We run outpatient rehabilitation clinics and build our own training equipment.
We need a powered elbow exoskeleton for the right arm, worn on its outer side, for patients with a weak elbow.

1. Ten a year. It is a premium device: function and fit come before cost. Our workshop does precision machining and orthopaedic fitting. There is no budget for moulds or press tools, and one fitter assembles everything.
2. Bend from 0 (straight) to 120 degrees at 90 degrees a second, with 5.4 N m continuous and 10 N m for short lifts. The forearm and hand weigh up to 2.8 kg, acting 145 mm from the elbow.
3. Our fitter must be able to set hard limits for each patient at 0, 15, 30 or 45 degrees and at 90, 105 or 120. They must withstand 20 N m from the wearer.
4. A power failure must never lock the arm.
5. Under 1 kg on the arm, without battery. At the elbow, at most 100 mm across and 45 mm off the arm.
6. Arm girths are about 280 and 315 mm at 90 and 145 mm above the elbow, and 300 and 230 mm at the same distances below it. The grips nearest shoulder and wrist must adjust by at least 35 mm along the arm.
7. Use our stock webbing, 25 and 38 mm wide and 1.5 mm thick. Fastenings hold 100 N and open with one hand. Padding comes off for washing.
8. Survive a 50 N sideways knock near the wrist.
9. Run from our belt pack: 21.6 V, 36 W at most, with a stop button. Its four-pole lead fits an M6 x 0.5 panel socket and has separate motor and logic supplies.
10. The wearer changes the amount of help with the left hand, at the forearm; the pack's display shows it. The device knows the elbow's angle at switch-on and measures the torque it delivers.
11. Used indoors, with sweat and wiping. No touchable surface above 41 °C.

**Design reasoning**

## What the elbow asks

Held level, the forearm and hand ask 2.8 kg × 9.81 × 0.145 m = 4.0 N m. I add estimates of 0.3 N m for the brace's own forearm side and 0.4 for seal drag. That makes 4.7 N m, inside the continuous 5.4. Speeding up takes about 0.8 more, so a start briefly draws 5.5 N m from the 10 N m peak.

Three loads size the structure:

- 20 N m from the wearer against a limit.
- 10 N m from the drive.
- The 50 N knock. It is worst with the elbow straight and the wrist cuff slid out, because the lever then reaches across the joint into the upper arm.

## Fitting a drive into 100 by 45 mm

| Option | At the brief's limits | Verdict |
|---|---|---|
| Ring motor with no gear | A 40 x 8 mm motor gives 0.1 N m; at 90 mm diameter about five times that | Ten times too weak |
| Ring motor with planetary gear | Two stages of 10 to 1 in a 38 mm ring would need 4 mm sun gears; three stages of about 9 mm each are some 16 mm longer than a strain wave set | About 54 mm off the arm, without cooling ribs |
| Motor on the belt, cable to the elbow | 10 N m at 35 mm radius is 286 N of pull in a sheath over the shoulder | Friction changes with posture |
| Ring motor with short strain wave set | 11 mm of gear, behind a motor that fits inside the output bearing | Chosen |

Through 100 to 1 at 70 % efficiency, 5.4 N m needs 5.4 / 70 = 0.077 N m of the motor's continuous 0.1. The 10 N m peak needs 0.143 N m and 3.9 A, so it is for short lifts only. 90 degrees a second is 15 rpm at the elbow and 1,500 rpm at the motor.

One slim crossed roller bearing, 50 x 61 x 5 mm, sits round the motor rather than behind the gear, and so adds no depth. The knock tilts it with 50 N × 0.198 m = 9.9 N m. Over its 55.5 mm pitch circle that equals 2 × 9.9 / 0.0555 = 357 N, against a rating of 3.5 kN. The bearing's seat on the housing also centres the circular spline, through the gear clamp ring. A 50 mm motor would push bearing, cup and lid out by 10 mm each and use up the whole 100 mm.

There is no brake. With the power off, the wearer has to turn the gear backward.

## Limits that the fitter can move

A dog on the bearing clamp ring runs between two 3.98 mm steel pins at 32 mm radius. Seven holes in the housing give the seven angles, and the lid keeps the pins in. 20 N m puts 20 / 0.032 = 625 N on a pin. Even at its tip, 2.7 mm below the floor, that bends it to 625 × 2.7 / 6.2 = 272 MPa, against about 900 for toughened 42CrMo4. Blocks of the housing back the two outermost pins, and catch the dog 3 degrees beyond 0 or 120 if a pin is left out.

## Bars that take the knock

Each link is a flat 22 x 4 mm bar in 7075. The upper bar is loaded most: 50 N × 0.251 m = 12.6 N m at its outer countersunk screw. The section left there has a modulus of 40 mm³, which gives 315 MPa against a yield of 503. At 3 mm thickness the same place would reach about 570 MPa. The upper bar therefore keeps its full thickness over the lug, while the forearm bar, with half the moment, can have a 1 mm recess for the neck.

Two 3 mm dowels at each bar pass the torque. The forearm pair is 8 mm apart and sees 20 / 0.008 = 2,500 N per dowel: 350 MPa shear in hardened steel, which takes about 1,000, and 2,500 / (3 × 2.9) = 287 MPa on the bar's holes, against 503. Edgewise, 20 N m bends the bars to less than 100 MPa.

The forearm bar leans in 15 degrees to follow the taper from 300 to 230 mm girth. With the elbow straight, all four cuffs then lie nearly in line.

## Holding the arm

Each bar has a fixed inner carrier for 25 mm webbing and a sliding outer one for 38 mm. One M4 screw clamps the slide, and the slot's end stops it after 40 mm, or 37 on the forearm. A rolled wing under each carrier spreads the load into a foam pad on hook tape. The strap loops round a 5.6 mm rod on one side. On the other, a ladder buckle hooks on with its mouth square to the pull, so the pull cannot open it. At 100 N a rod over its 39 mm span sees at most 28 MPa and the buckle's hook 19, against about 40 for printed PA12 across its layers.

## Knowing angle, torque and the wearer's wish

- A magnet in the clamp ring passes four Hall chips, which give the absolute elbow angle. A second magnet gives the rotor's.
- Two strain gauge bridges lie 10 mm apart under the forearm neck. One bridge would read differently as the cuff slides; two moments give both force and lever. The price is that independent gauge errors grow about six times when carried back to the axis.
- The help is set on an endless dial on the wrist carrier. A foam ring under it gives drag.

## Wires across a turning joint

A flat flex 0.1 mm thick rolls in the closed room between the housing's floor and the clamp ring, at a bend radius of 4.9 mm. A four-core cable goes on in a sleeve in the forearm bar's groove, and keeps a loop under the sliding carrier. The supply socket sits on the upper lug, so motor power never crosses the elbow. The stop button opens the motor supply alone, and the angle stays known.

## What each piece is made of

At ten a year nothing earns a mould.

| Pieces | Material | Process | What it asks of the shape |
|---|---|---|---|
| Housing, output cup | 7075-T6 | Milled, bored | Bearing and gear seats in one set-up |
| Upper and forearm bars | 7075-T6 | Milled from flat stock | Two set-ups |
| Bearing clamp | 7075-T6 | Turned, milled | Clamping face and diameters in one chucking |
| Lid, dial | 6061-T6 | Turned, the lid's ribs milled | Hidden side first; a plug backs the lid's skin while its ribs are cut |
| Motor plate, gear clamp, rotor shaft, flexspline hub | Stainless 303 | Turned | Bearing seats cut together where possible |
| Stop pins | 42CrMo4, toughened | Turned | One chucking |
| Carriers, buckles, dial base and clamp, neck cover | PA12 | Printed from powder | Carriers stand for a true channel; buckles lie flat for strength |
| Wings | 5052-H32, 1.5 mm | Laser cut, rolled | Single curves only |
| Pads, seals | Foam | Cut | Flat blanks |
| Straps, hook tapes | Woven fabric | Cut, sewn | Stock widths |
| Three boards | FR4 | Etched, soldered | Drive board's parts face the lid |

Bought: motor, strain wave set, bearings, dowels, magnets, gauge bridges, connectors, cables, shims, O-ring, silicone bushes, wave washer, key, retaining rings, heat pad, screws, washers and nuts.

## Putting it together and opening it again

1. Dowels and stop pins go into the housing, then clamp ring, output bearing, circular spline and gear clamp from the arm's side.
2. The flexspline is clamped into the cup with its hub, and the cup goes on while the flexspline is still round.
3. Rotor, motor plate and wave generator go in next as one unit from the lid's side, while the rotor is turned. Stator, drive board and lid follow.
4. Bars, carriers, dial, neck board with its cover, pads and straps complete it.

The fitter reaches the stop pins and all plugs on the drive board by taking off the lid, with six M2 screws.

## Check against the brief

- **Ten a year, no moulds or press tools:** met. Cost: not costed.
- **Range and limits:** met, 0 to 120 degrees with all seven settings, though each change means taking off the lid. If both began alike on their bars, the inner cuffs would be an estimated 0.7 mm apart at 120, which can pinch skin. The forearm's therefore sits 3 mm farther from the elbow along its bar, which adds 3 × cos 15° × sin 60° = 2.5 mm and takes the same 3 mm of slide; whether 3.2 mm is enough is to be tested on arms.
- **Torque and speed:** 5.4 N m at 90 degrees a second is within the continuous ratings of motor and gear by calculation; 10 N m is above the motor's, and how long it can be held is to be tested. Held for long, 5.4 N m warms the case by about 11 K × (5.4 / 4.7)² = 14.5 K, the lid's ribs not counted, so in a room above 24.5 °C the controller eases off: missed there. The eight ribs, 6 mm high and 7.5 mm apart for air and a cloth, add about 6,900 mm² to the lid's face of 6,400; how far they raise that limit is to be tested. How warm do your rooms get? If the ribs fall short of that, the case needs more cooling surface.
- **20 N m on a limit:** met by calculation for pins, dowels and bars; the cuffs are to be tested. There is no buffer: running into a pin at full speed is estimated to wind the gear up to 33 N m, close to its momentary 35. The fitter enters each new pin setting in the controller, which slows the arm to half speed before those pins; that about halves the load. To be tested.
- **Free without power:** not shown yet. A strain wave gear turns backward, at a torque that must be had from its maker and set against a weak elbow's strength; the effort is to be tested. But the arm's own weight turns the gear too, and a weak elbow can't catch it: switches on the drive board close whenever the drive is off and short the windings, which slows the fall without locking. Sinking speed and added effort are to be tested.
- **Mass:** about 865 g, estimated; to be weighed.
- **Size at the elbow:** met, 90 mm across and 44 mm off the arm with its pad and the lid's ribs.
- **Fit:** the upper arm's outer cuff moves 40 mm along its bar. The forearm's moves 37, which is 37 × cos 15° = 35.7 mm along the forearm, met. Comfort at the given girths is to be tested.
- **Straps:** rods and buckles hold 100 N by calculation; hook tape and seams are to be tested. Buckles should go on and off with one hand, at 10 to 20 N; to be tested. Pads peel off, met.
- **50 N knock:** the bars hold by calculation, at 315 MPa nominal; the printed carriers, slid out, are to be tested. The edge of the upper bar's screw hole may reach the yield of 503, so this is the first place to test; if the bar stays bent, it must be thickened there.
- **Supply:** the four-pole M6 x 0.5 socket has separate poles for motor supply, logic supply and the link to the pack's display, met. 10 N m at full speed is 15.7 W at the elbow and 22 W before the gear. With the windings' loss the motor supply would peak at an estimated 1.7 A, or 37 W, about 1 W too much. The controller therefore caps lifts at peak torque to 80 degrees a second, which saves 22 × 10 / 90 = 2.4 W and leaves 34.6 W, or 35 with the logic's 0.4. That is only 1 W inside the 36, on estimated losses, so the cap must be set from measured ones; and 90 degrees a second at 10 N m is missed; may such lifts be that slow? To be tested.
- **Control, angle and torque:** dial and absolute angle met; torque accuracy to be tested after calibration with weights.
- **Sweat and wiping:** an O-ring and greased foam rings; to be tested. Bare 7075 pits in sweat: housing, cup and bars must be anodised, which isn't in the model yet.
- **41 °C:** holding the arm level should warm the case by about 11 K, again without the ribs. The controller eases off from 39 °C and cuts the drive at 41. That leaves nothing for sensor error or heat still in the windings, so the cut must be set lower by both. To be tested.

The effort of turning the gear backward, the shorted windings, the slowing before the pins and the gap between the inner cuffs must be tested before a patient wears it, the ribs and the speed cap before delivery.

design.py (build123d, millimetres) builds the pieces and their assembly, and ends with product, the parts list, where each made piece names the folder of its shop programs. Its other words: bodies: what moves as one, the first standing still; joins: how the copies of a body hold; joints: a tree, each at 0 in the pose drawn; holds_by: the pair that keeps a setting, or hand, or load; flexible: thin and springy; stops: copies that meet at the end of a range; couples: gears, screws, belts and cables; cables: drawn only; order: each copy with the way it comes from, and how far; show: about six seconds of the product at work; stands: false if it is held, hung or bolted down; mounted: what a wall, door or bench holds; in_place: wound, tied or threaded where it sits; yearly: how many are made in a year; spec: the ratings, loads, sizes and flows of such a product; drives: what moves each axis; tools: tool points with their payload; unit: two parts of one bought reducer or screw; tolerances: datums, sizes and fits that matter, by piece. Part 1 of 3:

FILE: design.py
"""Powered elbow exoskeleton for the right arm: a strain wave joint between two telescopic bars with four strapped cuffs."""
import math

from build123d import *


FLEXION = 59  # the elbow's angle from straight
FULL_FLEXION = 120
LEAN = (61, -39, -15)
ELBOW_HEIGHT = 145.8

# Joint. Levels count from the lid's outer face, toward the arm negative; each link runs along its own +y
LID_D, LID_T, LID_SKIN = 90, 4, 1.2
LID_ROOM_D, GLAND_D, GLAND_H = 74.2, 76.8, 0.8
LID_DOT_D = 1.6
LID_PCD, LID_SCREWS, LID_TAP, LID_DRILL = 84, 6, 2.8, 3.4
RIBS, RIB_PITCH, RIB_T, RIB_H, RIB_FIELD_D = 8, 9, 1.5, 6, 84  # cooling ribs along the upper arm: while it hangs, air rises between them
BODY_D, FLANGE_D = 78, 89.4
WALL_D, CHAMBER_D, SPIGOT_D, SPIGOT_H = 77.6, 71.6, LID_ROOM_D - 0.1, 1.6
Z_TOP = -LID_T
Z_FLANGE, Z_FLOOR, Z_BACK = -5.9, -4.9, -9  # the floor is a closed plate, which takes the output bearing's tilt to the lug
Z_RIM = Z_BACK - 0.3  # the gap between housing and cup
JOINT_SEAL_BORE, JOINT_SEAL_D, JOINT_SEAL_T, JOINT_SEAL_H = 74.8, 77.8, 1.5, 1.1  # the foam ring in that gap, and its height free and squeezed
Z_SEAL, LEAD_IN = Z_BACK - JOINT_SEAL_H, 0.3

# Output bearing: slim crossed roller bearing 50 x 61 x 5
RACE_BORE, RACE_D, RACE_B = 50, 61, 5
Z_RACE, SHIM_T = -15, 0.3  # each ring has a laminated shim, peeled to the measured stack so that its clamp nips it by 0.025
INNER_SHOULDER_D, OUTER_SHOULDER_D = 53.2, 57.6
CLAMP_D, CLAMP_T, CLAMP_BORE, CLAMP_RELIEF = 73, 3, 54, 0.4
CLAMP_PCD, CLAMP_SCREWS, CLAMP_TAP, CLAMP_DRILL, CLOCK_AT = 68, 8, 3.9, 4.7, 180
CLAMP_SEAT_D, Z_CLAMP, Z_LEDGE = CLAMP_D + 0.1, Z_RACE + CLAMP_T, Z_RACE - RACE_B - SHIM_T
INDEX_D, INDEX_H, INDEX_R, INDEX_AT = 6, 2, 31.2, 101  # magnet of the absolute encoder

# Hardened dowels ISO 8734: diameter, length, the seat that they are pressed into, the hole that slips over them, and the drill before the reamer
PIN_D, PIN_L, PIN_SEAT, PIN_SLIP, PIN_CORE = 3, 8, 2.98, 3.02, 2.8
PEG_D, PEG_L, PEG_SEAT, PEG_SLIP, PEG_CORE = 2.5, 6, 2.48, 2.52, 2.3
DOWEL_IN, DOWEL_DRILL = 5.1, 5.7

# Stops. A dog on the bearing clamp runs between two pins, which the fitter moves to other holes for a wearer with a smaller range
EXTENSION_STOPS, FLEXION_STOPS = (0, 15, 30, 45), (90, 105, FULL_FLEXION)
DOG_AT, DOG_HALF, DOG_INNER, DOG_H, DOG_NOTCH = 292.5, 8, 28.5, 2.7, 4.2
STOP_R, STOP_D, STOP_HOLE, STOP_HEAD, STOP_REACH = 32, 3.98, 4, 6, DOG_HALF + 1.5
Z_STOP_HEAD, Z_BLOCK = -LID_SKIN - 0.2, Z_CLAMP + 0.3  # the lid keeps the pins in
BLOCK_R, BLOCK_BLEND, BLOCK_SPARE = 36.2, 1.6, 3  # two blocks of the housing back the outermost pins, and stop the dog 3 degrees later if a pin is left out
BLOCKS = ((50, DOG_AT - 180 - DOG_HALF - BLOCK_SPARE), (DOG_AT - 180 + FULL_FLEXION + DOG_HALF + BLOCK_SPARE, 263))

# A flat flex stands on edge in the closed room between floor and bearing clamp, and rolls between the hub and the cup's rim, sliding on neither
FLEX_W, FLEX_T, BUSH_D, BUSH_L = 2.5, 0.1, 3.2, 4
LOOP_INNER, LOOP_OUTER, Z_LOOP = INNER_SHOULDER_D / 2 + FLEX_T, CLAMP_SEAT_D / 2 - FLEX_T, (Z_BACK + Z_CLAMP) / 2
FLOOR_WAY, CUP_WAY, NOTCH_W = -28.4, 34.6, 4  # y of the holes by which it comes and leaves

# Frameless motor 40 x 8
STATOR_D, STATOR_BORE, STACK, WINDING, WINDING_D, WINDING_BORE = 40, 25.5, 8, 3.6, 37, 28.1
AIR_GAP, ROTOR_BORE, ROTOR_L, SLOTS, POLES = 0.4, 17, 12, 12, 14
Z_STACK, Z_WEB = -16.5, -20.6
STATOR_SEAT_D = 40.05
PLATE_D, PLATE_ROOM_D, PLATE_SEAT_D, PLATE_LIP, PLATE_T = 38.98, 37.4, 39, 0.8, 1  # the motor plate comes out of the housing with rotor and wave generator
Z_ROTOR = Z_STACK + (STACK + ROTOR_L) / 2

# Short strain wave set, size 14
RATIO = 100
SPLINE_D, SPLINE_W, SPLINE_PCD, GEAR_SCREWS, PITCH_D, GEAR_L = 50, 4.5, 44, 6, 35.56, 11
FLEX_BOSS_D, FLEX_BOSS_T, FLEX_BORE, FLEX_PCD = 23, 1.5, 11, 17
Z_GEAR = -21.8
Z_OUTPUT = Z_GEAR - GEAR_L
GEAR_CLAMP_T, GEAR_CLAMP_BORE, GEAR_CLAMP_PILOT, GEAR_CLAMP_H = 2, 38, SPLINE_D + 0.03, Z_LEDGE - (Z_GEAR - SPLINE_W)
GEAR_TAP, GEAR_DRILL = 6.3, 7.1
SPLINE_PINS, SPLINE_PIN_IN, FLEX_PINS, FLEX_PIN_PCD = 2, 3.7, 3, 19

# Rotor shaft with its bearings 686 and 684
SHAFT_D, BEARING_D, BEARING_B, BEARING_RING_D = 6, 13, 5, 8.2
PILOT_D, PILOT_BEARING_D, PILOT_B, PILOT_RING_D = 4, 9, 4, 5.6
Z_BEARING, Z_CIRCLIP, Z_PILOT = -20, -26.4, -28
BOSS_D, BOSS_BORE, BOSS_LIP, BOSS_LIP_D = 16, 12.99, 0.8, 10.6
RETAINER_T, RETAINER_BORE, RETAINER_GROOVE_D, RETAINER_GROOVE_W = 0.45, 11.6, 13.6, 0.5
Z_BOSS, Z_PLATE_BACK = Z_BEARING + BEARING_B + BOSS_LIP, Z_WEB - PLATE_T
Z_HUB, HUB_D, SHAFT_SHOULDER_D, COLLAR_D, COLLAR_T = -13.7, ROTOR_BORE - 0.03, 8, 19, 1.3
Z_SHAFT = Z_ROTOR + COLLAR_T
MAGNET_D, MAGNET_H = 6, 2.5
KEY_B, KEY_L, KEY_DEPTH, Z_KEY = 2, 6, 1.2, -23.2
CIRCLIP_T, CIRCLIP_GROOVE_D, CIRCLIP_GROOVE_W = 0.7, 5.7, 0.8
ROTOR_SHIM_D, ROTOR_SHIM_T = 8, CIRCLIP_GROOVE_W - CIRCLIP_T  # picked so that the circlip just enters: end play there would let the wave washer go slack
WAVE_H, WAVE_FREE = 0.6, 0.9
Z_NUT, Z_SPIGOT = -27.6, -33.6  # top and bottom of the flexspline hub
FLEX_SPIGOT_D, Z_FLEX_FACE, Z_PILOT_FLOOR = FLEX_BORE - 0.02, Z_OUTPUT + FLEX_BOSS_T, Z_PILOT - PILOT_B - WAVE_H

# Drive board. Its parts, plugs and test pads face the lid
BOARD_D, BOARD_T, Z_BOARD, POST_PCD, POST_D, POSTS, POST_TAP, POST_DRILL = 53, 1, -4.4, 46.6, 5, 3, 4.7, 5.4
BOARD_WING, BOARD_WINDOW = (35, 286, 435), (8.5, -17, 19, -3)  # radius and angles of the part over the index magnet; corners of the motor leads' window
HALLS = 4
SUPPLY_AT, MOTOR_AT, LINK_AT = (10, 18.5, 180), (0, -13, 0), (0, -24.2, 270)  # the sockets' mouths: x, y and the way they face
HEAT_PAD, HEAT_PAD_Y = (5, 2.4), (WINDING_D + WINDING_BORE) / 4  # takes the windings' heat to their thermistor

# Upper lug
NECK_W, LUG_FROM, LUG_TO, LUG_BLEND = 16, 39.6, 50, 4
ROOT_BLEND = 14  # under the flange, where the lug's load goes into the wall
Z_PLATE, UPPER_NOSE = -14.5, 63.5
Z_UPPER_BAR, UPPER_START, UPPER_BAR_FROM = -20, 68, 39.5
UPPER_SCREWS, UPPER_TAP, UPPER_DRILL = (45, 56), 5.1, 6.2
UPPER_DOWEL_X, UPPER_DOWEL_IN, UPPER_DOWEL_DRILL = 5, 4.1, 4.7
Z_SOCKET, SOCKET_D, SOCKET_OUT = -7.8, 6, 10
SOCKET_TAIL, SOCKET_TAP, SOCKET_DRILL, WIRE_HOLE_D, WIRE_HOLE_L, Z_WIRES = 4, 5, 8, 2.8, 18, -6.9
WELL_W, WELL_Y, Z_WELL = 4.4, (27, 32), -8.4  # the supply leads rise to the board here

# Output cup, with the forearm's neck in one piece
FLARE_W, FLARE_R, NECK_FROM, NECK_TO, NECK_BLEND = 18, 20, 56, 79, 3.2
Z_STEP, STEP_D, Z_BOWL, BOWL_D = -18.2, 67, -23, 58.4
Z_CONE, Z_END, CONE_ANGLE = -29.5, -35, 30
CUP_ROOM_D, Z_CUP_ROOM, FLEX_ROOM_D, FLEX_RELIEF, SCALLOP_D = 54.4, -28.9, 38, 0.7, 5.2
NECK_STEPS = ((61, -9.7), (65.5, -10.1), (71, -11.2))  # where each step begins, and its level
ELBOW_PAD_D, ELBOW_PAD_T = 38, 3

# Torque sensor: two gauge bridges and their converter in a covered pocket under the neck
POCKET_W, POCKET_FROM, POCKET_TO, Z_POCKET = 12.4, 32.6, 54, -18.7
GAUGE_W, GAUGE_L, GAUGE_T, GAUGE_Y = 11, 3.6, 1, (40.5, 50.5)  # the two moments give the force and its lever, and so the torque at the axis
NECK_BOARD_W, NECK_BOARD_FROM, NECK_BOARD_TO, NECK_LINK_Y, DIAL_LINK_Y = 12, 36.6, 53.8, 37.6, 52.6
COVER_T, COVER_FROM, COVER_TO, COVER_SCREWS, COVER_TAP, COVER_DRILL = 2, 31.5, 71, ((8.7, 35.7), (-8.7, 35.7), (-5, 56)), 3.7, 4.4
CABLE_X, CABLE_D, CABLE_WAY, CABLE_BEND, OUTLET_X, OUTLET_L = 7.5, 1.2, 2.4, 4.4, 1.5, 2
GATHER_W, GATHER_L = 2 * OUTLET_X + CABLE_WAY, 2.4  # room before the dial's plug, where its four cores gather into their sheath

# The forearm bar leans in by as much as the forearm tapers, so that the four cuffs lie nearly in line when the elbow is straight
BAR_SLANT, FORE_START, Z_FORE_BAR = 15, 84.3, -21.5
SEAT_FROM, SEAT_BLEND, FORE_BAR_FROM, FORE_NOSE, FORE_SCREWS = -25, 2, -22.5, -5.1, (-18, -10)  # along the bar
FORE_TAP, FORE_DRILL, FORE_DOWEL_X = 5.8, 6.6, 4

# Bars and carriers. They count from the inner carrier's first edge, on the bar's face
BAR_W, BAR_T, BAR_TO, BAR_RECESS = 22, 4, 98, 1
SLIDE, SLIDE_SLOT, NUT_W, NUT_T = 40, 4.4, 7, 2.2
FORE_SHIFT = 3  # the forearm's carriers begin this much farther out, which keeps the inner cuffs apart at full flexion; its slide is shorter by as much
GROOVE_W, GROOVE_H, SLEEVE_FROM, SLEEVE_L = 2, 2, -12, 86  # a sleeve holds and covers the dial's cable, as far as the outer carrier ever bares the groove
INNER_L, OUTER_L, WAIST_L = 34, 65, 19
INNER_SCREW, OUTER_SCREW = 23.5, 11.5
SPINE_W, SPINE_TOP, SPINE_EDGE, SPINE_BOTTOM = 34, 4.5, 2.7, -6.3
CROWN_WIDE, CROWN_NARROW, CROWN = 21, 15, 18
RECESS_D, RECESS_Z, RAIL_BLEND = 12, 2.9, 2.5
CHANNEL_PLAY = 0.4
ROD_X, ROD_Z, ROD_D, RAIL_R = 25, -2.5, 5.6, 3.1  # the bars that strap and buckle hold on to
NARROW_STRAP, WIDE_STRAP, STRAP_T = 25, 38, 1.5
INNER_CUFF, OUTER_CUFF = INNER_L / 2, (WAIST_L + OUTER_L) / 2
WING_SCREW_X, WING_SCREW_Y, PILOT_HOLE, WING_HOLE, WING_SINK = 14.1, 11, 1.7, 2.5, 4.4
SLACK_W, SLACK_FROM, SLACK_TO, RISER_X, RISER_L = 18, 27, 62, -12.3, 7  # room for the dial cable's loop, and the slot by which it rises to the dial

# Cuffs: strap width, the pad's margins toward and away from the elbow, radii of the rear and front shoulders; then radius, depth and forward shift of the soft inner side, as the arm shapes it.
# The inner cuffs are flatter in front, and their pads end short of the elbow's crease, so that they stay apart at full flexion; the bulge that an arm gives them is left off
UPPER_INNER = (NARROW_STRAP, (2.5, 7.5), 29, 18, 41, 57, -8)
UPPER_OUTER = (WIDE_STRAP, (6, 6), 36, 37, 50, 53, 3)
FORE_INNER = (NARROW_STRAP, (2.5, 7.5), 31, 28, 47, 54, -2)
FORE_OUTER = (WIDE_STRAP, (7, 7), 26, 20, 36, 40, -8)
PAD_T, PAD_GAP, SEWN_END, TAIL = 4, 2, 14, 25
HOOK_TAPE_T = 0.5  # sewn under each strap's tail, 55 to 70 long; it grips the strap's loop face with 8 N a square centimetre
WING_T, WING_ANGLE, WING_MARGIN = 1.5, 60, 2.5
WIDE_BUCKLE_L, NARROW_BUCKLE_L, BUCKLE_RAIL, BUCKLE_WINDOW, TAB_L, TAB_SLOPE = 31, 29, 3.5, 8.3, 6.8, 0.45
RUNG_AT, RUNG_D, RUNG_FLAT = 12.5, 4, 3.5
HOOK_BORE, HOOK_D, HOOK_SHIFT, HOOK_LIP = 6, 10.8, (0.2, 0.7), 2.75  # the stiff hook carries the strap's pull, at 19 MPa for 100 N, and needn't spread
LEAF_L, LEAF_T, LEAF_H, LEAF_GAP, BARB_L, BARB = 22, 1.2, 2.6, 0.7, 6, 0.5  # a leaf behind the rod, which carries no pull, gives way at 7 N: on and off takes 10 to 20 N

# Dial
DIAL_D, Z_DIAL = 29, 15.2
FLUTES, FLUTE_D, FLUTE_DEPTH = 36, 2, 0.3
RING_D, RING_FROM, RING_TO, RING_LIP, RING_GAP = 34, 6.3, 12.8, 1.3, 0.8
EAR_X, EAR_TO, EAR_T, EAR_H = 19.3, 22, 2.7, 5
BASE_L, BASE_W, Z_BASE = 36, 39, 5.8
DIAL_FLANGE_D, DIAL_ROOM_D, Z_DIAL_SEAT, DIAL_KEY = 31, 26.6, 8.8, 3
DIAL_SEAL_T, DIAL_SEAL_H = 2.5, 1.7  # the foam ring under the dial, free and squeezed
DIAL_SPIGOT_D, DIAL_POCKET_D, Z_DIAL_END, Z_DIAL_MAGNET = 26.2, 23.8, 8, 9.8
Z_DIAL_SEAL, Z_DIAL_LIP = Z_DIAL_SEAT + DIAL_SEAL_H, RING_TO - RING_LIP
DIAL_BOARD_D, Z_DIAL_BOARD, DIAL_SCREW_Y, DIAL_BOSS_D, DIAL_BOSS_H = 26, 6, 9.5, 4.6, 0.6

ON, UNDER = (Align.CENTER, Align.CENTER, Align.MIN), (Align.CENTER, Align.CENTER, Align.MAX)
CUT = Mode.SUBTRACT
SLANT = Pos(0, FORE_START, Z_FORE_BAR) * Rot(-BAR_SLANT, 0, 0)
FLIP = Rot(180, 0, 0)


def polar(radius, angle):
    return radius * math.cos(math.radians(angle)), radius * math.sin(math.radians(angle))


def bolt_circle(diameter, count, first=0):
    return [polar(diameter / 2, first + 360 * k / count) for k in range(count)]


def turned(*corners):
    """A solid of revolution about z, from the corners (diameter, z) of its section."""
    with BuildPart(mode=Mode.PRIVATE) as solid:
        with BuildSketch(Plane.XZ):
            with BuildLine():
                Polyline(*[(d / 2, z) for d, z in corners], close=True)
            make_face()
        revolve(axis=Axis.Z)
    return solid.part


def sleeve(bore, outside, low, high):
    return turned((bore, low), (outside, low), (outside, high), (bore, high))


def tapped(d, core, thread, depth, point=140):
    """A blind tapped or reamed hole, down from z = 0."""
    tip = depth + core / 2 * math.tan(math.radians(90 - point / 2))
    return turned((0, 0), (d, 0), (d, -thread), (core, -thread), (core, -depth), (0, -tip))


def countersunk(d, head, depth):
    """A clearance hole with a 90 degree countersink, down from z = 0."""
    return turned((0, 0), (head, 0), (d, (d - head) / 2), (d, -depth), (0, -depth))


def outline_with_lug(diameter, width, reach, blend):
    """A circle with a lug along +y that is blended into it."""
    with BuildSketch(mode=Mode.PRIVATE) as outline:
        Circle(diameter / 2)
        Rectangle(width, reach, align=(Align.CENTER, Align.MIN))
        fillet([v for v in outline.vertices() if abs(abs(v.X) - width / 2) < 0.01 and v.Y < reach - 1], blend)
    return outline.sketch


def nose(width, start, tip):
    """A strip along y with a round end."""
    with BuildSketch(mode=Mode.PRIVATE) as outline:
        with Locations((0, tip - width / 2)):
            Circle(width / 2)
            Rectangle(width, tip - width / 2 - start, align=(Align.CENTER, Align.MAX))
    return outline.sketch


def sector(inner, outer, start, end):
    with BuildSketch(mode=Mode.PRIVATE) as outline:
        with BuildLine():
            CenterArc((0, 0), inner, start, end - start)
            CenterArc((0, 0), outer, start, end - start)
            for angle in (start, end):
                Line(polar(inner, angle), polar(outer, angle))
        make_face()
    return outline.sketch


def across(y):
    """The plane square to a link at y: its x is the link's x, its y the link's z, and it faces the joint."""
    return Plane.XZ.offset(-y)


# The joint's own pieces

CLAMP_HOLES, CLOCK_HOLE = bolt_circle(CLAMP_PCD, CLAMP_SCREWS, 180 / CLAMP_SCREWS), polar(CLAMP_PCD / 2, CLOCK_AT)
SPLINE_DOWELS, FLEX_DOWELS = bolt_circle(SPLINE_PCD, SPLINE_PINS, 180 / GEAR_SCREWS), bolt_circle(FLEX_PIN_PCD, FLEX_PINS, 180 / GEAR_SCREWS)
UPPER_DOWELS, FORE_DOWELS = [[(side * x, sum(screws) / 2) for side in (1, -1)] for x, screws in ((UPPER_DOWEL_X, UPPER_SCREWS), (FORE_DOWEL_X, FORE_SCREWS))]
STOP_HOLES = [polar(STOP_R, DOG_AT - 180 + angle + side * STOP_REACH) for side, angles in ((-1, EXTENSION_STOPS), (1, FLEXION_STOPS)) for angle in angles]


def make_lid():
    with BuildPart() as lid:
        add(turned((0, 0), (LID_D - 1, 0), (LID_D, -0.5), (LID_D, Z_TOP + LEAD_IN), (LID_D - 2 * LEAD_IN, Z_TOP), (GLAND_D, Z_TOP), (GLAND_D, Z_TOP + GLAND_H), (LID_ROOM_D, Z_TOP + GLAND_H),
                   (LID_ROOM_D, -LID_SKIN), (0, -LID_SKIN)))
        add(turned((0, 0), (LID_DOT_D, 0), (0, -LID_DOT_D / 2 * math.tan(math.radians(30)))), mode=CUT)  # marks the axis for the fitter
        with BuildSketch():
            for x in [RIB_PITCH * (k - (RIBS - 1) / 2) for k in range(RIBS)]:
                with Locations((x, 0)):
                    SlotOverall(2 * math.sqrt((RIB_FIELD_D / 2)**2 - x**2), RIB_T, rotation=90)
        extrude(amount=RIB_H)
        chamfer(lid.edges().group_by(Axis.Z)[-1], LEAD_IN)
        with Locations(*[Pos(x, y, Z_TOP) * FLIP for x, y in bolt_circle(LID_PCD, LID_SCREWS)]):
            add(tapped(2, 1.6, LID_TAP, LID_DRILL, 180), mode=CUT)
    return lid.part


def hub_with_blocks():
    with BuildSketch(mode=Mode.PRIVATE) as outline:
        Circle(INNER_SHOULDER_D / 2)
        for start, end in BLOCKS:
            add(sector(RACE_BORE / 2, BLOCK_R, start, end))
        fillet([v for v in outline.vertices() if abs(math.hypot(v.X, v.Y) - INNER_SHOULDER_D / 2) < 0.01 and abs(v.Y) > 1], BLOCK_BLEND)
    return outline.sketch


def make_housing():
    """The drive's peak, at the last cuff, gives 130 MPa at the root of the lug; a knock from the side gives 160."""
    z_seat, z_spigot, z_lip = Z_UPPER_BAR, Z_TOP + SPIGOT_H, Z_STACK - PLATE_LIP
    with BuildPart() as housing:
        for diameter, blend, low in ((FLANGE_D, LUG_BLEND, Z_FLANGE), (WALL_D, ROOT_BLEND, Z_BACK)):
            extrude(Plane.XY.offset(Z_TOP) * outline_with_lug(diameter, NECK_W, LUG_TO, blend), amount=low - Z_TOP)
        with BuildSketch(Plane.XY.offset(Z_BACK)):  # the lug reaches round the cup's rim
            Rectangle(NECK_W, LUG_TO, align=(Align.CENTER, Align.MIN))
            Circle(LUG_FROM, mode=CUT)
        extrude(amount=z_seat - Z_BACK)
        with BuildSketch(Plane.XY.offset(Z_PLATE)):
            add(nose(NECK_W, LUG_TO, UPPER_NOSE))
        extrude(amount=z_seat - Z_PLATE)
        extrude(Plane.XY.offset(Z_BACK) * hub_with_blocks(), amount=Z_BLOCK - Z_BACK)
        add(turned((0, Z_BLOCK), (INNER_SHOULDER_D, Z_BLOCK), (INNER_SHOULDER_D, Z_RACE), (RACE_BORE, Z_RACE), (RACE_BORE, Z_GEAR + LEAD_IN), (RACE_BORE - 2 * LEAD_IN, Z_GEAR), (0, Z_GEAR)))
        add(turned((0, Z_TOP), (SPIGOT_D, Z_TOP), (SPIGOT_D, z_spigot - LEAD_IN), (SPIGOT_D - 2 * LEAD_IN, z_spigot), (0, z_spigot)))
        add(turned((0, z_spigot), (CHAMBER_D, z_spigot), (CHAMBER_D, Z_FLOOR), (STATOR_SEAT_D + 2 * LEAD_IN, Z_FLOOR), (STATOR_SEAT_D, Z_FLOOR - LEAD_IN), (STATOR_SEAT_D, z_lip),
                   (PLATE_SEAT_D, z_lip), (PLATE_SEAT_D, Z_GEAR), (0, Z_GEAR)), mode=CUT)
        with Locations(*[(x, y, Z_BOARD) for x, y in bolt_circle(POST_PCD, POSTS)]):
            Cylinder(POST_D / 2, Z_BOARD - Z_FLOOR, align=UNDER)
            add(tapped(2, 1.6, POST_TAP, POST_DRILL), mode=CUT)
        with Locations(*[(x, y, Z_FLOOR) for x, y in STOP_HOLES]):
            Cylinder(STOP_HOLE / 2, Z_FLOOR - Z_BLOCK, align=UNDER, mode=CUT)
        with Locations((0, FLOOR_WAY, Z_FLOOR)):
            Cylinder(BUSH_D / 2, Z_FLOOR - Z_BACK, align=UNDER, mode=CUT)
        with BuildSketch(Plane.XY.offset(Z_FLOOR)):
            with Locations((0, sum(WELL_Y) / 2)):
                SlotCenterToCenter(WELL_Y[1] - WELL_Y[0], WELL_W, rotation=90)
        extrude(amount=Z_WELL - Z_FLOOR, mode=CUT)
        with Locations(*[Pos(x, y, Z_FLANGE) * FLIP for x, y in bolt_circle(LID_PCD, LID_SCREWS)]):
            add(countersunk(2.2, 4.5, Z_TOP - Z_FLANGE), mode=CUT)
        with Locations(*[Pos(x, y, Z_GEAR) * FLIP for x, y in bolt_circle(SPLINE_PCD, GEAR_SCREWS)]):
            add(tapped(3, 2.5, GEAR_TAP, GEAR_DRILL), mode=CUT)
        for places, z, depth, drilled in ((SPLINE_DOWELS, Z_GEAR, SPLINE_PIN_IN, DOWEL_DRILL), (UPPER_DOWELS, z_seat, UPPER_DOWEL_IN, UPPER_DOWEL_DRILL)):
            with Locations(*[Pos(x, y, z) * FLIP for x, y in places]):
                add(tapped(PIN_SEAT, PIN_CORE, depth, drilled, 180), mode=CUT)
        with Locations(Pos(0, UPPER_SCREWS[0], z_seat) * FLIP):
            add(tapped(4, 3.3, UPPER_TAP, UPPER_DRILL), mode=CUT)
        with Locations((0, UPPER_SCREWS[1], z_seat)):
            Cylinder(2, Z_PLATE - z_seat, align=ON, mode=CUT)
        with Locations(Pos(0, LUG_TO, Z_SOCKET) * Rot(-90, 0, 0)):
            add(tapped(SOCKET_D, SOCKET_D - 0.5, SOCKET_TAP, SOCKET_DRILL, 180), mode=CUT)
        with Locations(Pos(0, LUG_TO, Z_WIRES) * Rot(-90, 0, 0)):
            Cylinder(WIRE_HOLE_D / 2, WIRE_HOLE_L, align=UNDER, mode=CUT)
    return housing.part


def make_motor_plate():
    """Carries the rotor's locating bearing between a lip and a retaining ring. Its own lip lies between the housing's shoulder and the stator."""
    z_lip, z_groove = Z_STACK - PLATE_LIP, Z_BEARING - RETAINER_GROOVE_W
    with BuildPart() as plate:
        add(turned((STATOR_D, Z_STACK), (STATOR_D, z_lip), (PLATE_D, z_lip), (PLATE_D, Z_PLATE_BACK + LEAD_IN), (PLATE_D - 2 * LEAD_IN, Z_PLATE_BACK), (BOSS_BORE + 2 * LEAD_IN, Z_PLATE_BACK),
                   (BOSS_BORE, Z_PLATE_BACK + LEAD_IN), (BOSS_BORE, Z_BOSS - BOSS_LIP), (BOSS_LIP_D, Z_BOSS - BOSS_LIP), (BOSS_LIP_D, Z_BOSS), (BOSS_D, Z_BOSS), (BOSS_D, Z_WEB),
                   (PLATE_ROOM_D, Z_WEB), (PLATE_ROOM_D, Z_STACK)))
        add(sleeve(0, RETAINER_GROOVE_D, z_groove, Z_BEARING), mode=CUT)
    return plate.part


def make_stop_pin():
    low = Z_BLOCK - Z_FLOOR
    with BuildPart() as pin:
        add(turned((0, low), (STOP_D - 2 * LEAD_IN, low), (STOP_D, low + LEAD_IN), (STOP_D, 0), (STOP_HEAD, 0), (STOP_HEAD, Z_STOP_HEAD - Z_FLOOR), (0, Z_STOP_HEAD - Z_FLOOR)))
    return pin.part


def cup_outline(diameter):
    """The body's circle, which flares into the neck."""
    with BuildSketch(mode=Mode.PRIVATE) as outline:
        add(outline_with_lug(diameter, FLARE_W, NECK_FROM, FLARE_R))
        with Locations(*[(side * (NECK_W / 2 + NECK_BLEND), NECK_FROM) for side in (1, -1)]):
            Circle(NECK_BLEND, mode=CUT)
        add(nose(NECK_W, NECK_FROM, NECK_TO))
    return outline.sketch


def make_output_cup():
    """The drive's peak, at the last cuff, gives 60 MPa at the root of the bar's seat."""
    cone = 2 * (Z_CONE - Z_END) / math.tan(math.radians(CONE_ANGLE))
    with BuildPart() as cup:
        for diameter, high, low in ((BODY_D, Z_SEAL, Z_STEP), (STEP_D, Z_STEP, Z_BOWL)):
            extrude(Plane.XY.offset(high) * cup_outline(diameter), amount=low - high)
        extrude(Plane.XY.offset(Z_SEAL) * nose(NECK_W, NECK_FROM, NECK_TO), amount=Z_RIM - Z_SEAL)
        for start, level in NECK_STEPS:
            with Locations((0, start, level)):
                Box(BAR_W, BAR_W, BAR_T, align=(Align.CENTER, Align.MIN, Align.MIN), mode=CUT)
        add(sleeve(0, JOINT_SEAL_BORE - 0.1, Z_SEAL, Z_RIM))  # centres the seal, and guides the flex
        add(turned((0, Z_BOWL), (BOWL_D, Z_BOWL), (BOWL_D, Z_CONE), (BOWL_D - cone, Z_END), (0, Z_END)))
        add(turned((0, Z_RIM), (CLAMP_SEAT_D, Z_RIM), (CLAMP_SEAT_D, Z_RACE), (RACE_D + 2 * LEAD_IN, Z_RACE), (RACE_D, Z_RACE - LEAD_IN), (RACE_D, Z_LEDGE), (OUTER_SHOULDER_D, Z_LEDGE),
                   (OUTER_SHOULDER_D, Z_LEDGE - 0.4), (CUP_ROOM_D, Z_LEDGE - 0.4), (CUP_ROOM_D, Z_CUP_ROOM), (FLEX_ROOM_D, Z_CUP_ROOM), (FLEX_ROOM_D, Z_OUTPUT - FLEX_RELIEF),
                   (FLEX_BOSS_D, Z_OUTPUT - FLEX_RELIEF), (FLEX_BOSS_D, Z_OUTPUT), (FLEX_BORE, Z_OUTPUT), (FLEX_BORE, Z_SPIGOT - 0.2), (0, Z_SPIGOT - 0.2)), mode=CUT)
        with Locations(*[Pos(x, y, Z_END) * FLIP for x, y in bolt_circle(FLEX_PCD, GEAR_SCREWS)]):
            add(countersunk(3.2, 6.7, Z_OUTPUT - Z_END), mode=CUT)
        with Locations(*[(x, y, Z_END) for x, y in FLEX_DOWELS]):
            Cylinder(PEG_SLIP / 2, Z_OUTPUT - Z_END, align=ON, mode=CUT)
        for places, hole in ((CLAMP_HOLES, 2.7), ([CLOCK_HOLE], PEG_SEAT)):
            with Locations(*[(x, y, Z_STEP) for x, y in places]):
                Cylinder(SCALLOP_D / 2, Z_STEP - Z_BOWL, align=UNDER, mode=CUT)
                Cylinder(hole / 2, Z_RACE - Z_STEP, align=ON, mode=CUT)
        with BuildSketch(Plane.XY.offset(Z_POCKET)):
            with Locations((0, POCKET_FROM)):
                RectangleRounded(POCKET_W, POCKET_TO - POCKET_FROM, 1.6, align=(Align.CENTER, Align.MIN))
        extrude(amount=Z_BOWL - Z_POCKET, mode=CUT)
        with Locations((0, CUP_WAY, Z_POCKET)):
            Cylinder(BUSH_D / 2, Z_RACE - Z_POCKET, align=ON, mode=CUT)
        with BuildSketch(Plane.XY.offset(Z_BOWL)):
            with Locations((0, POCKET_TO)):
                RectangleRounded(GATHER_W, 2 * GATHER_L, CABLE_WAY / 2)
        extrude(amount=CABLE_WAY, mode=CUT)
        with Locations((OUTLET_X, POCKET_TO, Z_BOWL)):
            Box(CABLE_WAY, NECK_W, CABLE_WAY, align=ON, mode=CUT)
        with Locations(*[Pos(x, y, Z_BOWL) * FLIP for x, y in COVER_SCREWS]):
            add(tapped(2, 1.6, COVER_TAP, COVER_DRILL), mode=CUT)
        with BuildSketch(Plane(SLANT * Plane.YZ.location)):  # the bar's seat, with a round root
            with Locations((SEAT_FROM, -BAR_RECESS)):
                RectangleRounded(2 * BAR_W, BAR_W, SEAT_BLEND, align=(Align.MIN, Align.MAX))
        extrude(amount=BAR_W / 2, both=True, mode=CUT)
        with Locations(*[SLANT * Pos(0, y, -BAR_RECESS) * FLIP for y in FORE_SCREWS]):
            add(tapped(3, 2.5, FORE_TAP, FORE_DRILL), mode=CUT)
        with Locations(*[SLANT * Pos(x, y, -BAR_RECESS) * FLIP for x, y in FORE_DOWELS]):
            add(tapped(PIN_SEAT, PIN_CORE, DOWEL_IN, DOWEL_DRILL, 180), mode=CUT)
    return cup.part


def make_neck_cover():
    """Shuts the gauges' pocket, and reaches on under the bar to where the dial's cable lies in its sleeve. Plastic, so that it takes no load off the gauges."""
    with BuildPart() as cover:
        with BuildSketch():
            with Locations((0, COVER_FROM)):
                RectangleRounded(FLARE_W, COVER_TO - COVER_FROM, 2, align=(Align.CENTER, Align.MIN))
            with Locations(*COVER_SCREWS[:2]):
                Circle(3.4)
        extrude(amount=-COVER_T)
        with Locations(*[Pos(x, y, -COVER_T) * FLIP for x, y in COVER_SCREWS]):
            add(countersunk(2.4, 4.5, COVER_T), mode=CUT)
    return cover.part


def make_bearing_clamp():
    notch_at = STOP_REACH + math.degrees((DOG_NOTCH - STOP_D) / 2 / STOP_R)
    with BuildPart() as ring:
        add(turned((CLAMP_BORE, CLAMP_T), (CLAMP_D, CLAMP_T), (CLAMP_D, LEAD_IN), (CLAMP_D - 2 * LEAD_IN, 0), (OUTER_SHOULDER_D, 0), (OUTER_SHOULDER_D, CLAMP_RELIEF), (CLAMP_BORE, CLAMP_RELIEF)))
        with BuildSketch(Plane.XY.offset(CLAMP_T)):  # the dog, hollowed to the stop pins
            add(sector(DOG_INNER, CLAMP_D / 2, DOG_AT - DOG_HALF, DOG_AT + DOG_HALF))
            with Locations(*[polar(STOP_R, DOG_AT + side * notch_at) for side in (1, -1)]):
                Circle(DOG_NOTCH / 2, mode=CUT)
        extrude(amount=DOG_H)
        with Locations(*[Pos(x, y) * FLIP for x, y in CLAMP_HOLES]):  # one of them ends in the dog
            add(tapped(2.5, 2.05, CLAMP_TAP, CLAMP_DRILL), mode=CUT)
        with Locations(CLOCK_HOLE):
            Hole(PEG_SLIP / 2)
        with Locations((*polar(INDEX_R, INDEX_AT), CLAMP_T)):
            Cylinder((INDEX_D + 0.1) / 2, INDEX_H, align=UNDER, mode=CUT)
        with BuildSketch():  # the flex turns down here
            with Locations((0, CUP_WAY + NOTCH_W / 2)):
                SlotCenterToCenter(NOTCH_W, NOTCH_W, rotation=90)
        extrude(amount=CLAMP_T, mode=CUT)
    return ring.part


def make_gear_clamp():
    """Centres the circular spline on the housing and holds the output bearing's inner ring."""
    high, bore = GEAR_CLAMP_H, GEAR_CLAMP_PILOT
    with BuildPart() as ring:
        add(turned((GEAR_CLAMP_BORE, 0), (bore, 0), (bore, high - LEAD_IN), (bore + 2 * LEAD_IN, high), (INNER_SHOULDER_D, high), (INNER_SHOULDER_D, LEAD_IN - GEAR_CLAMP_T),
                   (INNER_SHOULDER_D - 2 * LEAD_IN, -GEAR_CLAMP_T), (GEAR_CLAMP_BORE, -GEAR_CLAMP_T)))
        with Locations(*[Pos(x, y, -GEAR_CLAMP_T) * FLIP for x, y in bolt_circle(SPLINE_PCD, GEAR_SCREWS)]):
            add(countersunk(3.4, 6.7, GEAR_CLAMP_T), mode=CUT)
    return ring.part


def make_rotor_shaft():
    z_shoulder, z_groove, z_tip = Z_BEARING + BEARING_B, Z_CIRCLIP - CIRCLIP_GROOVE_W, Z_PILOT - PILOT_B
    with BuildPart() as shaft:
        add(turned((0, Z_SHAFT - MAGNET_H), (MAGNET_D + 0.05, Z_SHAFT - MAGNET_H), (MAGNET_D + 0.05, Z_SHAFT), (COLLAR_D, Z_SHAFT), (COLLAR_D, Z_ROTOR), (HUB_D, Z_ROTOR), (HUB_D, Z_HUB + LEAD_IN),
                   (HUB_D - 2 * LEAD_IN, Z_HUB), (SHAFT_SHOULDER_D, Z_HUB), (SHAFT_SHOULDER_D, z_shoulder), (SHAFT_D, z_shoulder), (SHAFT_D, Z_CIRCLIP), (CIRCLIP_GROOVE_D, Z_CIRCLIP),
                   (CIRCLIP_GROOVE_D, z_groove), (SHAFT_D, z_groove), (SHAFT_D, Z_PILOT + LEAD_IN), (SHAFT_D - 2 * LEAD_IN, Z_PILOT), (PILOT_D, Z_PILOT), (PILOT_D, z_tip + LEAD_IN),
                   (PILOT_D - 2 * LEAD_IN, z_tip), (0, z_tip)))
        with BuildSketch(Plane.YZ.offset(SHAFT_D / 2 - KEY_DEPTH)):  # keyway DIN 6885
            with Locations((0, Z_KEY)):
                SlotOverall(KEY_L, KEY_B, rotation=90)
        extrude(amount=KEY_B, mode=CUT)
    return shaft.part


def make_flexspline_hub():
    """Nut plate of the flexspline: it centres that in the cup and carries the rotor's pilot bearing."""
    with BuildPart() as hub:
        add(turned((0, Z_PILOT_FLOOR), (PILOT_BEARING_D, Z_PILOT_FLOOR), (PILOT_BEARING_D, Z_NUT - LEAD_IN), (PILOT_BEARING_D + 2 * LEAD_IN, Z_NUT), (FLEX_BOSS_D - 2 * LEAD_IN, Z_NUT), (FLEX_BOSS_D, Z_NUT - LEAD_IN),
                   (FLEX_BOSS_D, Z_FLEX_FACE), (FLEX_SPIGOT_D, Z_FLEX_FACE), (FLEX_SPIGOT_D, Z_SPIGOT + LEAD_IN), (FLEX_SPIGOT_D - 2 * LEAD_IN, Z_SPIGOT), (0, Z_SPIGOT)))
        with Locations(*[(x, y, Z_NUT) for x, y in bolt_circle(FLEX_PCD, GEAR_SCREWS)]):
            Hole(3 / 2)
        with Locations(*[(x, y, Z_NUT) for x, y in FLEX_DOWELS]):
            Hole(PEG_SEAT / 2)
    return hub.part


def make_elbow_pad():
    with BuildPart() as pad:
        Cylinder(ELBOW_PAD_D / 2, ELBOW_PAD_T, align=ON)
    return pad.part


def make_joint_seal():
    return sleeve(JOINT_SEAL_BORE, JOINT_SEAL_D, 0, JOINT_SEAL_T)


def bare_board(outline, holes=(), hole_d=0):
    with BuildPart() as board:
        extrude(outline, amount=BOARD_T)
        for at in holes:
            with Locations(at):
                Hole(hole_d / 2)
    return board.part


def drive_board_outline():
    """It leaves the stop pins, the supply leads and the flex uncovered."""
    left, low, right, high = BOARD_WINDOW
    with BuildSketch(mode=Mode.PRIVATE) as outline:
        Circle(BOARD_D / 2)
        add(sector(BOARD_D / 4, *BOARD_WING))
        fillet([v for v in outline.vertices() if abs(v.Y) > 1], 1.5)
        with Locations((left, low)):
            RectangleRounded(right - left, high - low, 2, align=(Align.MIN, Align.MIN), mode=CUT)
    return outline.sketch


def neck_board_outline():
    with BuildSketch(mode=Mode.PRIVATE) as outline:
        with Locations((0, NECK_BOARD_FROM)):
            RectangleRounded(NECK_BOARD_W, NECK_BOARD_TO - NECK_BOARD_FROM, 1.5, align=(Align.CENTER, Align.MIN))
    return outline.sketch


def dial_board_outline():
    with BuildSketch(mode=Mode.PRIVATE) as outline:
        Circle(DIAL_BOARD_D / 2)
    return outline.sketch


def make_drive_board():
    return bare_board(drive_board_outline(), bolt_circle(POST_PCD, POSTS), 2.2)


def make_neck_board():
    return bare_board(neck_board_outline())


def make_dial_board():
    return bare_board(dial_board_outline(), bolt_circle(2 * DIAL_SCREW_Y, 2, 90), 2.4)


# Bars and carriers

UPPER_BAR = (UPPER_BAR_FROM - UPPER_START, None, [y - UPPER_START for y in UPPER_SCREWS], 4.3, 9, 0, [(x, y - UPPER_START) for x, y in UPPER_DOWELS], False, 0)
FOREARM_BAR = (FORE_BAR_FROM, FORE_NOSE, FORE_SCREWS, 3.2, 6.7, 0.2, FORE_DOWELS, True, FORE_SHIFT)


def bar(start, tip, screws, hole, head, play, dowels, groove, shift):
    first = INNER_L + OUTER_SCREW
    with BuildPart() as flat:
        with BuildSketch():
            with Locations((0, start)):
                RectangleRounded(BAR_W, BAR_TO - start, 2, align=(Align.CENTER, Align.MIN))
            with Locations((0, first + (SLIDE + shift) / 2)):  # its ends stop the slide at the screw
                SlotOverall(SLIDE - shift + 4, SLIDE_SLOT, rotation=90, mode=CUT)
            with Locations((0, INNER_SCREW + shift)):
                Circle(4 / 2, mode=CUT)
        extrude(amount=-BAR_T)
        if tip is not None:  # the neck's recess; the upper bar, which a knock from the side bends most, keeps its full thickness
            extrude(nose(NECK_W + play, start - 1, tip + play / 2), amount=-BAR_RECESS, mode=CUT)
        for at in dowels:  # they pass the torque
            with Locations(at):
                Hole(PIN_SLIP / 2)
        with Locations(*[Pos(0, y, -BAR_T) * FLIP for y in screws]):
            add(countersunk(hole, head, BAR_T), mode=CUT)
        if groove:
            with Locations((CABLE_X, 0, -BAR_T)):
                Box(GROOVE_W, 2 * BAR_TO, GROOVE_H, align=ON, mode=CUT)
    return flat.part


def make_upper_bar():
    return bar(*UPPER_BAR)


def make_forearm_bar():
    return bar(*FOREARM_BAR)


def spine_section(crown, grow=0):
    half = SPINE_W / 2 + grow
    with BuildSketch(mode=Mode.PRIVATE) as section:
        Polygon((-half, SPINE_BOTTOM), (half, SPINE_BOTTOM), (half, SPINE_EDGE), (crown / 2, SPINE_TOP), (-crown / 2, SPINE_TOP), (-half, SPINE_EDGE), align=None)
        fillet(section.vertices().group_by(Axis.Y)[1], 2)
    return section.sketch


def wing_screws(middle):
    return [(-WING_SCREW_X, middle + WING_SCREW_Y), (WING_SCREW_X, middle - WING_SCREW_Y)]


def carrier(length, crowns, middle, strap, screw):
    """A spine that slides on the bar, with a rod on each side between two rails."""
    slot, half = strap + 1, length - middle
    with BuildPart() as body:
        loft([across(y) * spine_section(crown) for y, crown in zip((0, length), crowns)], ruled=True)
        with BuildSketch(mode=Mode.PRIVATE) as rail:
            for side in (1, -1):
                with Locations((side * ROD_X, ROD_Z)):
                    Circle(RAIL_R)
                Polygon(*[(side * x, z) for x, z in ((SPINE_W / 2 - 2, SPINE_BOTTOM + 0.5), (ROD_X, ROD_Z - RAIL_R), (ROD_X + RAIL_R * 0.3, ROD_Z + RAIL_R * 0.9), (SPINE_W / 2 - 2, SPINE_EDGE))][::side], align=None)
        for y in (length, middle - slot / 2):
            extrude(across(y) * rail.sketch, amount=half - slot / 2)
        with BuildSketch(Plane.XY.offset(SPINE_BOTTOM), mode=Mode.PRIVATE) as blends:  # the rails flow into the spine
            for y, way_ in ((middle - slot / 2, 1), (middle + slot / 2, -1), *[(middle - half, -1)] * (middle > half)):
                for side in (1, -1):
                    with Locations((side * (SPINE_W + RAIL_BLEND - 1) / 2, y + way_ * RAIL_BLEND / 2)):
                        Rectangle(RAIL_BLEND + 1, RAIL_BLEND)
                    with Locations((side * (SPINE_W / 2 + RAIL_BLEND), y + way_ * RAIL_BLEND)):
                        Circle(RAIL_BLEND, mode=CUT)
        add(extrude(blends.sketch, amount=SPINE_TOP - SPINE_BOTTOM, mode=Mode.PRIVATE) & extrude(across(length) * rail.sketch, amount=length, mode=Mode.PRIVATE))
        with BuildSketch(across(middle + slot / 2)):
            with Locations((ROD_X, ROD_Z), (-ROD_X, ROD_Z)):
                Circle(ROD_D / 2)
        extrude(amount=slot)
        Box(BAR_W + CHANNEL_PLAY, 2 * length, BAR_T + CHANNEL_PLAY, align=UNDER, mode=CUT)
        with BuildSketch(across(0)) as mouth:  # lead-in for the bar
            with Locations((0, -(BAR_T + CHANNEL_PLAY) / 2)):
                Rectangle(BAR_W + CHANNEL_PLAY + 1, BAR_T + CHANNEL_PLAY + 1)
        extrude(amount=-0.5, taper=45, mode=CUT)
        with Locations((0, screw, RECESS_Z)):
            Hole(4.5 / 2)
            add(turned((0, 0), (RECESS_D - 1.6, 0), (RECESS_D + 0.4, SPINE_TOP - RECESS_Z + 0.1), (0, SPINE_TOP - RECESS_Z + 0.1)), mode=CUT)
        with Locations(*[(x, y, SPINE_BOTTOM) for x, y in wing_screws(middle)]):
            Cylinder(PILOT_HOLE / 2, 6.5, align=ON, mode=CUT)
    return body.part


def make_inner_carrier():
    return carrier(INNER_L, (CROWN_WIDE, CROWN_NARROW), INNER_CUFF, NARROW_STRAP, INNER_SCREW)


def make_outer_carrier():
    with BuildPart() as body:
        add(carrier(OUTER_L, (CROWN, CROWN), OUTER_CUFF, WIDE_STRAP, OUTER_SCREW))
        with Locations((0, OUTER_SCREW, SPINE_BOTTOM)):  # keeps the square nut from turning; the screw draws it against the bar
            Box(NUT_W + CHANNEL_PLAY, NUT_W + CHANNEL_PLAY, -SPINE_BOTTOM, align=ON, mode=CUT)
    return body.part


def make_dial_carrier():
    """The forearm's outer carrier: it also has the dial's screw holes and the room for its cable."""
    with BuildPart() as body:
        add(make_outer_carrier())
        with BuildSketch(Plane.XY.offset(SPINE_BOTTOM)):
            with Locations((0, SLACK_FROM)):
                RectangleRounded(SLACK_W, SLACK_TO - SLACK_FROM, 2, align=(Align.CENTER, Align.MIN))
            with Locations((RISER_X - CABLE_WAY / 2, SLACK_FROM)):
                RectangleRounded(-RISER_X, OUTER_CUFF + RISER_L / 2 - SLACK_FROM, 1, align=(Align.MIN, Align.MIN))
        extrude(amount=-SPINE_BOTTOM, mode=CUT)
        with BuildSketch():
            with Locations((RISER_X, OUTER_CUFF)):
                SlotOverall(RISER_L, CABLE_WAY, rotation=90)
        extrude(amount=-SPINE_BOTTOM, both=True, mode=CUT)
        with Locations(*[(x, OUTER_CUFF + y) for x, y in bolt_circle(2 * DIAL_SCREW_Y, 2, 90)]):
            add(sleeve(PILOT_HOLE, DIAL_BOSS_D, SPINE_EDGE, SPINE_TOP + DIAL_BOSS_H))
            Cylinder(PILOT_HOLE / 2, SPINE_TOP, align=ON, mode=CUT)
    return body.part


def buckle(strap, length):
    """A ladder buckle along +x from its hook. The hook lies round the carrier's rod, with its mouth square to the pull."""
    width, window = strap + 1 + 2 * BUCKLE_RAIL, strap + 1
    start, tab, crest = RAIL_R + 0.6, length - TAB_L, RUNG_AT + RUNG_FLAT
    bore, leaf_top = HOOK_BORE / 2, -0.4
    under_tab = [(x, RUNG_D / 2 + STRAP_T - TAB_SLOPE * (x - crest - 1)) for x in (length + 2, tab)]
    with BuildPart() as frame:
        with BuildSketch(Plane.XZ):
            with BuildLine():
                ThreePointArc((start, 4.4), (crest, 4.2), (length + 1, 0.4))
                Polyline((length + 1, 0.4), (length + 1, -2.2), (crest, -RUNG_D / 2), (start, -RUNG_D / 2), (start, 4.4))
            make_face()
        extrude(amount=width / 2, both=True)
        with BuildSketch(Plane.XY) as plan:
            with BuildLine():
                ThreePointArc((length - 6, -width / 2), (length, 0), (length - 6, width / 2))
                Polyline((length - 6, width / 2), (start, width / 2), (start, -width / 2), (length - 6, -width / 2))
            make_face()
            fillet(plan.vertices().group_by(Axis.X)[-1], 5)
            fillet(plan.vertices().group_by(Axis.X)[0], 1.5)
        extrude(amount=HOOK_D, both=True, mode=Mode.INTERSECT)
        with BuildSketch(Plane.XZ):  # the window, and the strap's way out under the tab
            Polygon((BUCKLE_WINDOW, 6), (BUCKLE_WINDOW, -5), (length + 2, -5), *under_tab, (tab, 6), align=None)
        extrude(amount=window / 2, both=True, mode=CUT)
        with BuildSketch(Plane.XZ):
            with Locations((RUNG_AT + RUNG_FLAT / 2, 0)):
                SlotCenterToCenter(RUNG_FLAT, RUNG_D)
        extrude(amount=window / 2, both=True)
        with BuildSketch(Plane.XZ):
            with Locations(HOOK_SHIFT):
                Circle(HOOK_D / 2)
            Circle(bore, mode=CUT)
            Polygon((bore, 0), (-HOOK_LIP, 0), (-HOOK_LIP, -1.8), (-HOOK_D / 2, -3.6), (-HOOK_D / 2, -6), (HOOK_D, -6), (HOOK_D, -RUNG_D / 2), (bore, -RUNG_D / 2), align=None, mode=CUT)
            with Locations((-HOOK_D / 2 + 0.8, 3)):  # a lip to lift it by
                SlotCenterToCenter(2, 1.6)
        extrude(amount=strap / 2, both=True)
        with Locations((bore - 1, 0, leaf_top + LEAF_GAP)):
            Box(1 + LEAF_T + LEAF_GAP + BARB, LEAF_L, HOOK_D, align=(Align.MIN, Align.CENTER, Align.MAX), mode=CUT)
        with Locations((bore, 0, leaf_top)):
            Box(LEAF_T, LEAF_L + 2, LEAF_H, align=(Align.MIN, Align.CENTER, Align.MAX))
        with BuildSketch(Plane.XZ):  # the barb, with a ramp on both sides
            crown = ROD_D - HOOK_LIP - BARB
            Polygon((bore, leaf_top), (crown, -1.7), (crown, -2), (bore, leaf_top - LEAF_H), align=None)
        extrude(amount=BARB_L / 2, both=True)
        with BuildSketch(Plane.XZ):  # ribs for the thumb, behind the hook and on the tab
            with Locations((5.2, 4.5), (7.2, 4.6), (tab + 1.6, 2.5), (tab + 3.8, 1.8)):
                Circle(0.6)
        extrude(amount=strap / 3, both=True)
    return frame.part


def make_narrow_buckle():
    return buckle(NARROW_STRAP, NARROW_BUCKLE_L)


def make_wide_buckle():
    return buckle(WIDE_STRAP, WIDE_BUCKLE_L)


# Cuffs. Wings, pads and straps are bands that run round circles (x, z, radius of the band's middle; negative: clockwise)

def legs(circles, first, last):
    """Each bend of a band as (x, z, radius, heading before, heading after); it turns by first and last degrees on the end circles."""
    headings = []
    for (ax, az, ar), (bx, bz, br) in zip(circles, circles[1:]):
        headings.append(math.degrees(math.atan2(bz - az, bx - ax) + math.asin((ar - br) / math.hypot(bx - ax, bz - az))))
    headings = [headings[0] - math.copysign(first, circles[0][2]), *headings, headings[-1] + math.copysign(last, circles[-1][2])]
    return [(x, z, r, a, a + ((b - a) % 360 if r > 0 else -((a - b) % 360))) for (x, z, r), a, b in zip(circles, headings, headings[1:])]


def on_bend(bend, heading, out=0):
    """The point of a bend at that heading, out to the right of the band's middle."""
    x, z = polar(bend[2] + out, heading - 90)
    return bend[0] + x, bend[1] + z


def band(bends, thickness, width):
    with BuildPart() as strip:
        with BuildSketch(Plane.XZ):
            with BuildLine():
                for out in (thickness / 2, -thickness / 2):
                    for bend in bends:
                        ThreePointArc(*[on_bend(bend, heading, out) for heading in (bend[3], (bend[3] + bend[4]) / 2, bend[4])])
                    for before, after in zip(bends, bends[1:]):
                        Line(on_bend(before, before[4], out), on_bend(after, after[3], out))
                for bend, heading in ((bends[0], bends[0][3]), (bends[-1], bends[-1][4])):
                    Line(on_bend(bend, heading, thickness / 2), on_bend(bend, heading, -thickness / 2))
            make_face()
        extrude(amount=width / 2, both=True)
    return strip.part

def cuff_circles(cuff, out):
    """Rear shoulder, inner side and front shoulder of a cuff, out beyond the pad's back."""
    _, _, rear, front, inner, depth, shift = cuff
    top = SPINE_BOTTOM - WING_T
    return (-SPINE_W / 2, top - rear, rear + out), (shift, top - depth, inner + out), (SPINE_W / 2, top - front, front + out)


def wing_bends(cuff):
    rear, _, front = cuff_circles(cuff, WING_T / 2)
    return legs([front, rear], WING_ANGLE, WING_ANGLE)


def pad_bends(cuff):
    rear, inner, front = cuff_circles(cuff, -PAD_T / 2)
    gap = math.degrees(PAD_GAP / 2 / inner[2])  # the ends meet on the arm's inner side
    return legs([inner, front, rear, inner], legs([inner, front], 0, 0)[0][4] - gap, -legs([rear, inner], 0, 0)[0][4] - gap)


def buckle_angle(cuff):
    """How far the buckle hangs below the carrier's plane when its rung lies on the strap."""
    x, z, radius = cuff_circles(cuff, WING_T + STRAP_T + RUNG_D / 2 + 0.1)[2]
    reach = math.hypot(x - ROD_X, z - ROD_Z)
    return math.degrees(math.atan2(ROD_Z - z, x - ROD_X) - math.acos((reach**2 + RUNG_AT**2 - radius**2) / (2 * reach * RUNG_AT)))


def strap_bends(cuff):
    """From the sewn end round the rear rod, round the arm, and round the buckle's rung to the tail."""
    rear, _, front = cuff_circles(cuff, WING_T + STRAP_T / 2)
    inner = cuff_circles(cuff, STRAP_T / 2)[1]
    back = lambda circle, gap=0.05: (*circle[:2], -circle[2] - STRAP_T - gap)
    rod = (-ROD_X, ROD_Z, -(ROD_D + STRAP_T) / 2)
    rung = [(ROD_X + x, ROD_Z + z, -(RUNG_D + STRAP_T) / 2) for x, z in (polar(at, -buckle_angle(cuff)) for at in (RUNG_AT, RUNG_AT + RUNG_FLAT))]
    return legs([back(inner), back(rear), rod, rear, inner, front, *rung, back(front, HOOK_TAPE_T), back(inner, HOOK_TAPE_T)], SEWN_END, TAIL)


def tape_bends(cuff):
    *_, before, after = strap_bends(cuff)[-2]  # where the tail lies on the front shoulder
    return legs([cuff_circles(cuff, STRAP_T + HOOK_TAPE_T / 2)[1], cuff_circles(cuff, WING_T + STRAP_T + HOOK_TAPE_T / 2)[2]], TAIL, before - after)


def pad_width(cuff):
    return cuff[0] + sum(cuff[1])


def wing(cuff):
    with BuildPart() as plate:
        add(band(wing_bends(cuff), WING_T, cuff[0] + 2 * WING_MARGIN))
        with Locations(*[Pos(x, y, SPINE_BOTTOM - WING_T) * FLIP for x, y in wing_screws(0)]):
            add(countersunk(WING_HOLE, WING_SINK, WING_T), mode=CUT)
    return plate.part


def make_upper_inner_wing():
    return wing(UPPER_INNER)


def make_upper_outer_wing():
    return wing(UPPER_OUTER)


def make_forearm_inner_wing():
    return wing(FORE_INNER)


def make_forearm_outer_wing():
    return wing(FORE_OUTER)


def make_upper_inner_pad():
    return band(pad_bends(UPPER_INNER), PAD_T, pad_width(UPPER_INNER))


def make_upper_outer_pad():
    return band(pad_bends(UPPER_OUTER), PAD_T, pad_width(UPPER_OUTER))


def make_forearm_inner_pad():
    return band(pad_bends(FORE_INNER), PAD_T, pad_width(FORE_INNER))


def make_forearm_outer_pad():
    return band(pad_bends(FORE_OUTER), PAD_T, pad_width(FORE_OUTER))


def make_upper_inner_strap():
    return band(strap_bends(UPPER_INNER), STRAP_T, UPPER_INNER[0])


def make_upper_outer_strap():
    return band(strap_bends(UPPER_OUTER), STRAP_T, UPPER_OUTER[0])


def make_forearm_inner_strap():
    return band(strap_bends(FORE_INNER), STRAP_T, FORE_INNER[0])


def make_forearm_outer_strap():
    return band(strap_bends(FORE_OUTER), STRAP_T, FORE_OUTER[0])


def make_upper_inner_hook_tape():
    return band(tape_bends(UPPER_INNER), HOOK_TAPE_T, UPPER_INNER[0])


def make_upper_outer_hook_tape():
    return band(tape_bends(UPPER_OUTER), HOOK_TAPE_T, UPPER_OUTER[0])


def make_forearm_inner_hook_tape():
    return band(tape_bends(FORE_INNER), HOOK_TAPE_T, FORE_INNER[0])


def make_forearm_outer_hook_tape():
    return band(tape_bends(FORE_OUTER), HOOK_TAPE_T, FORE_OUTER[0])
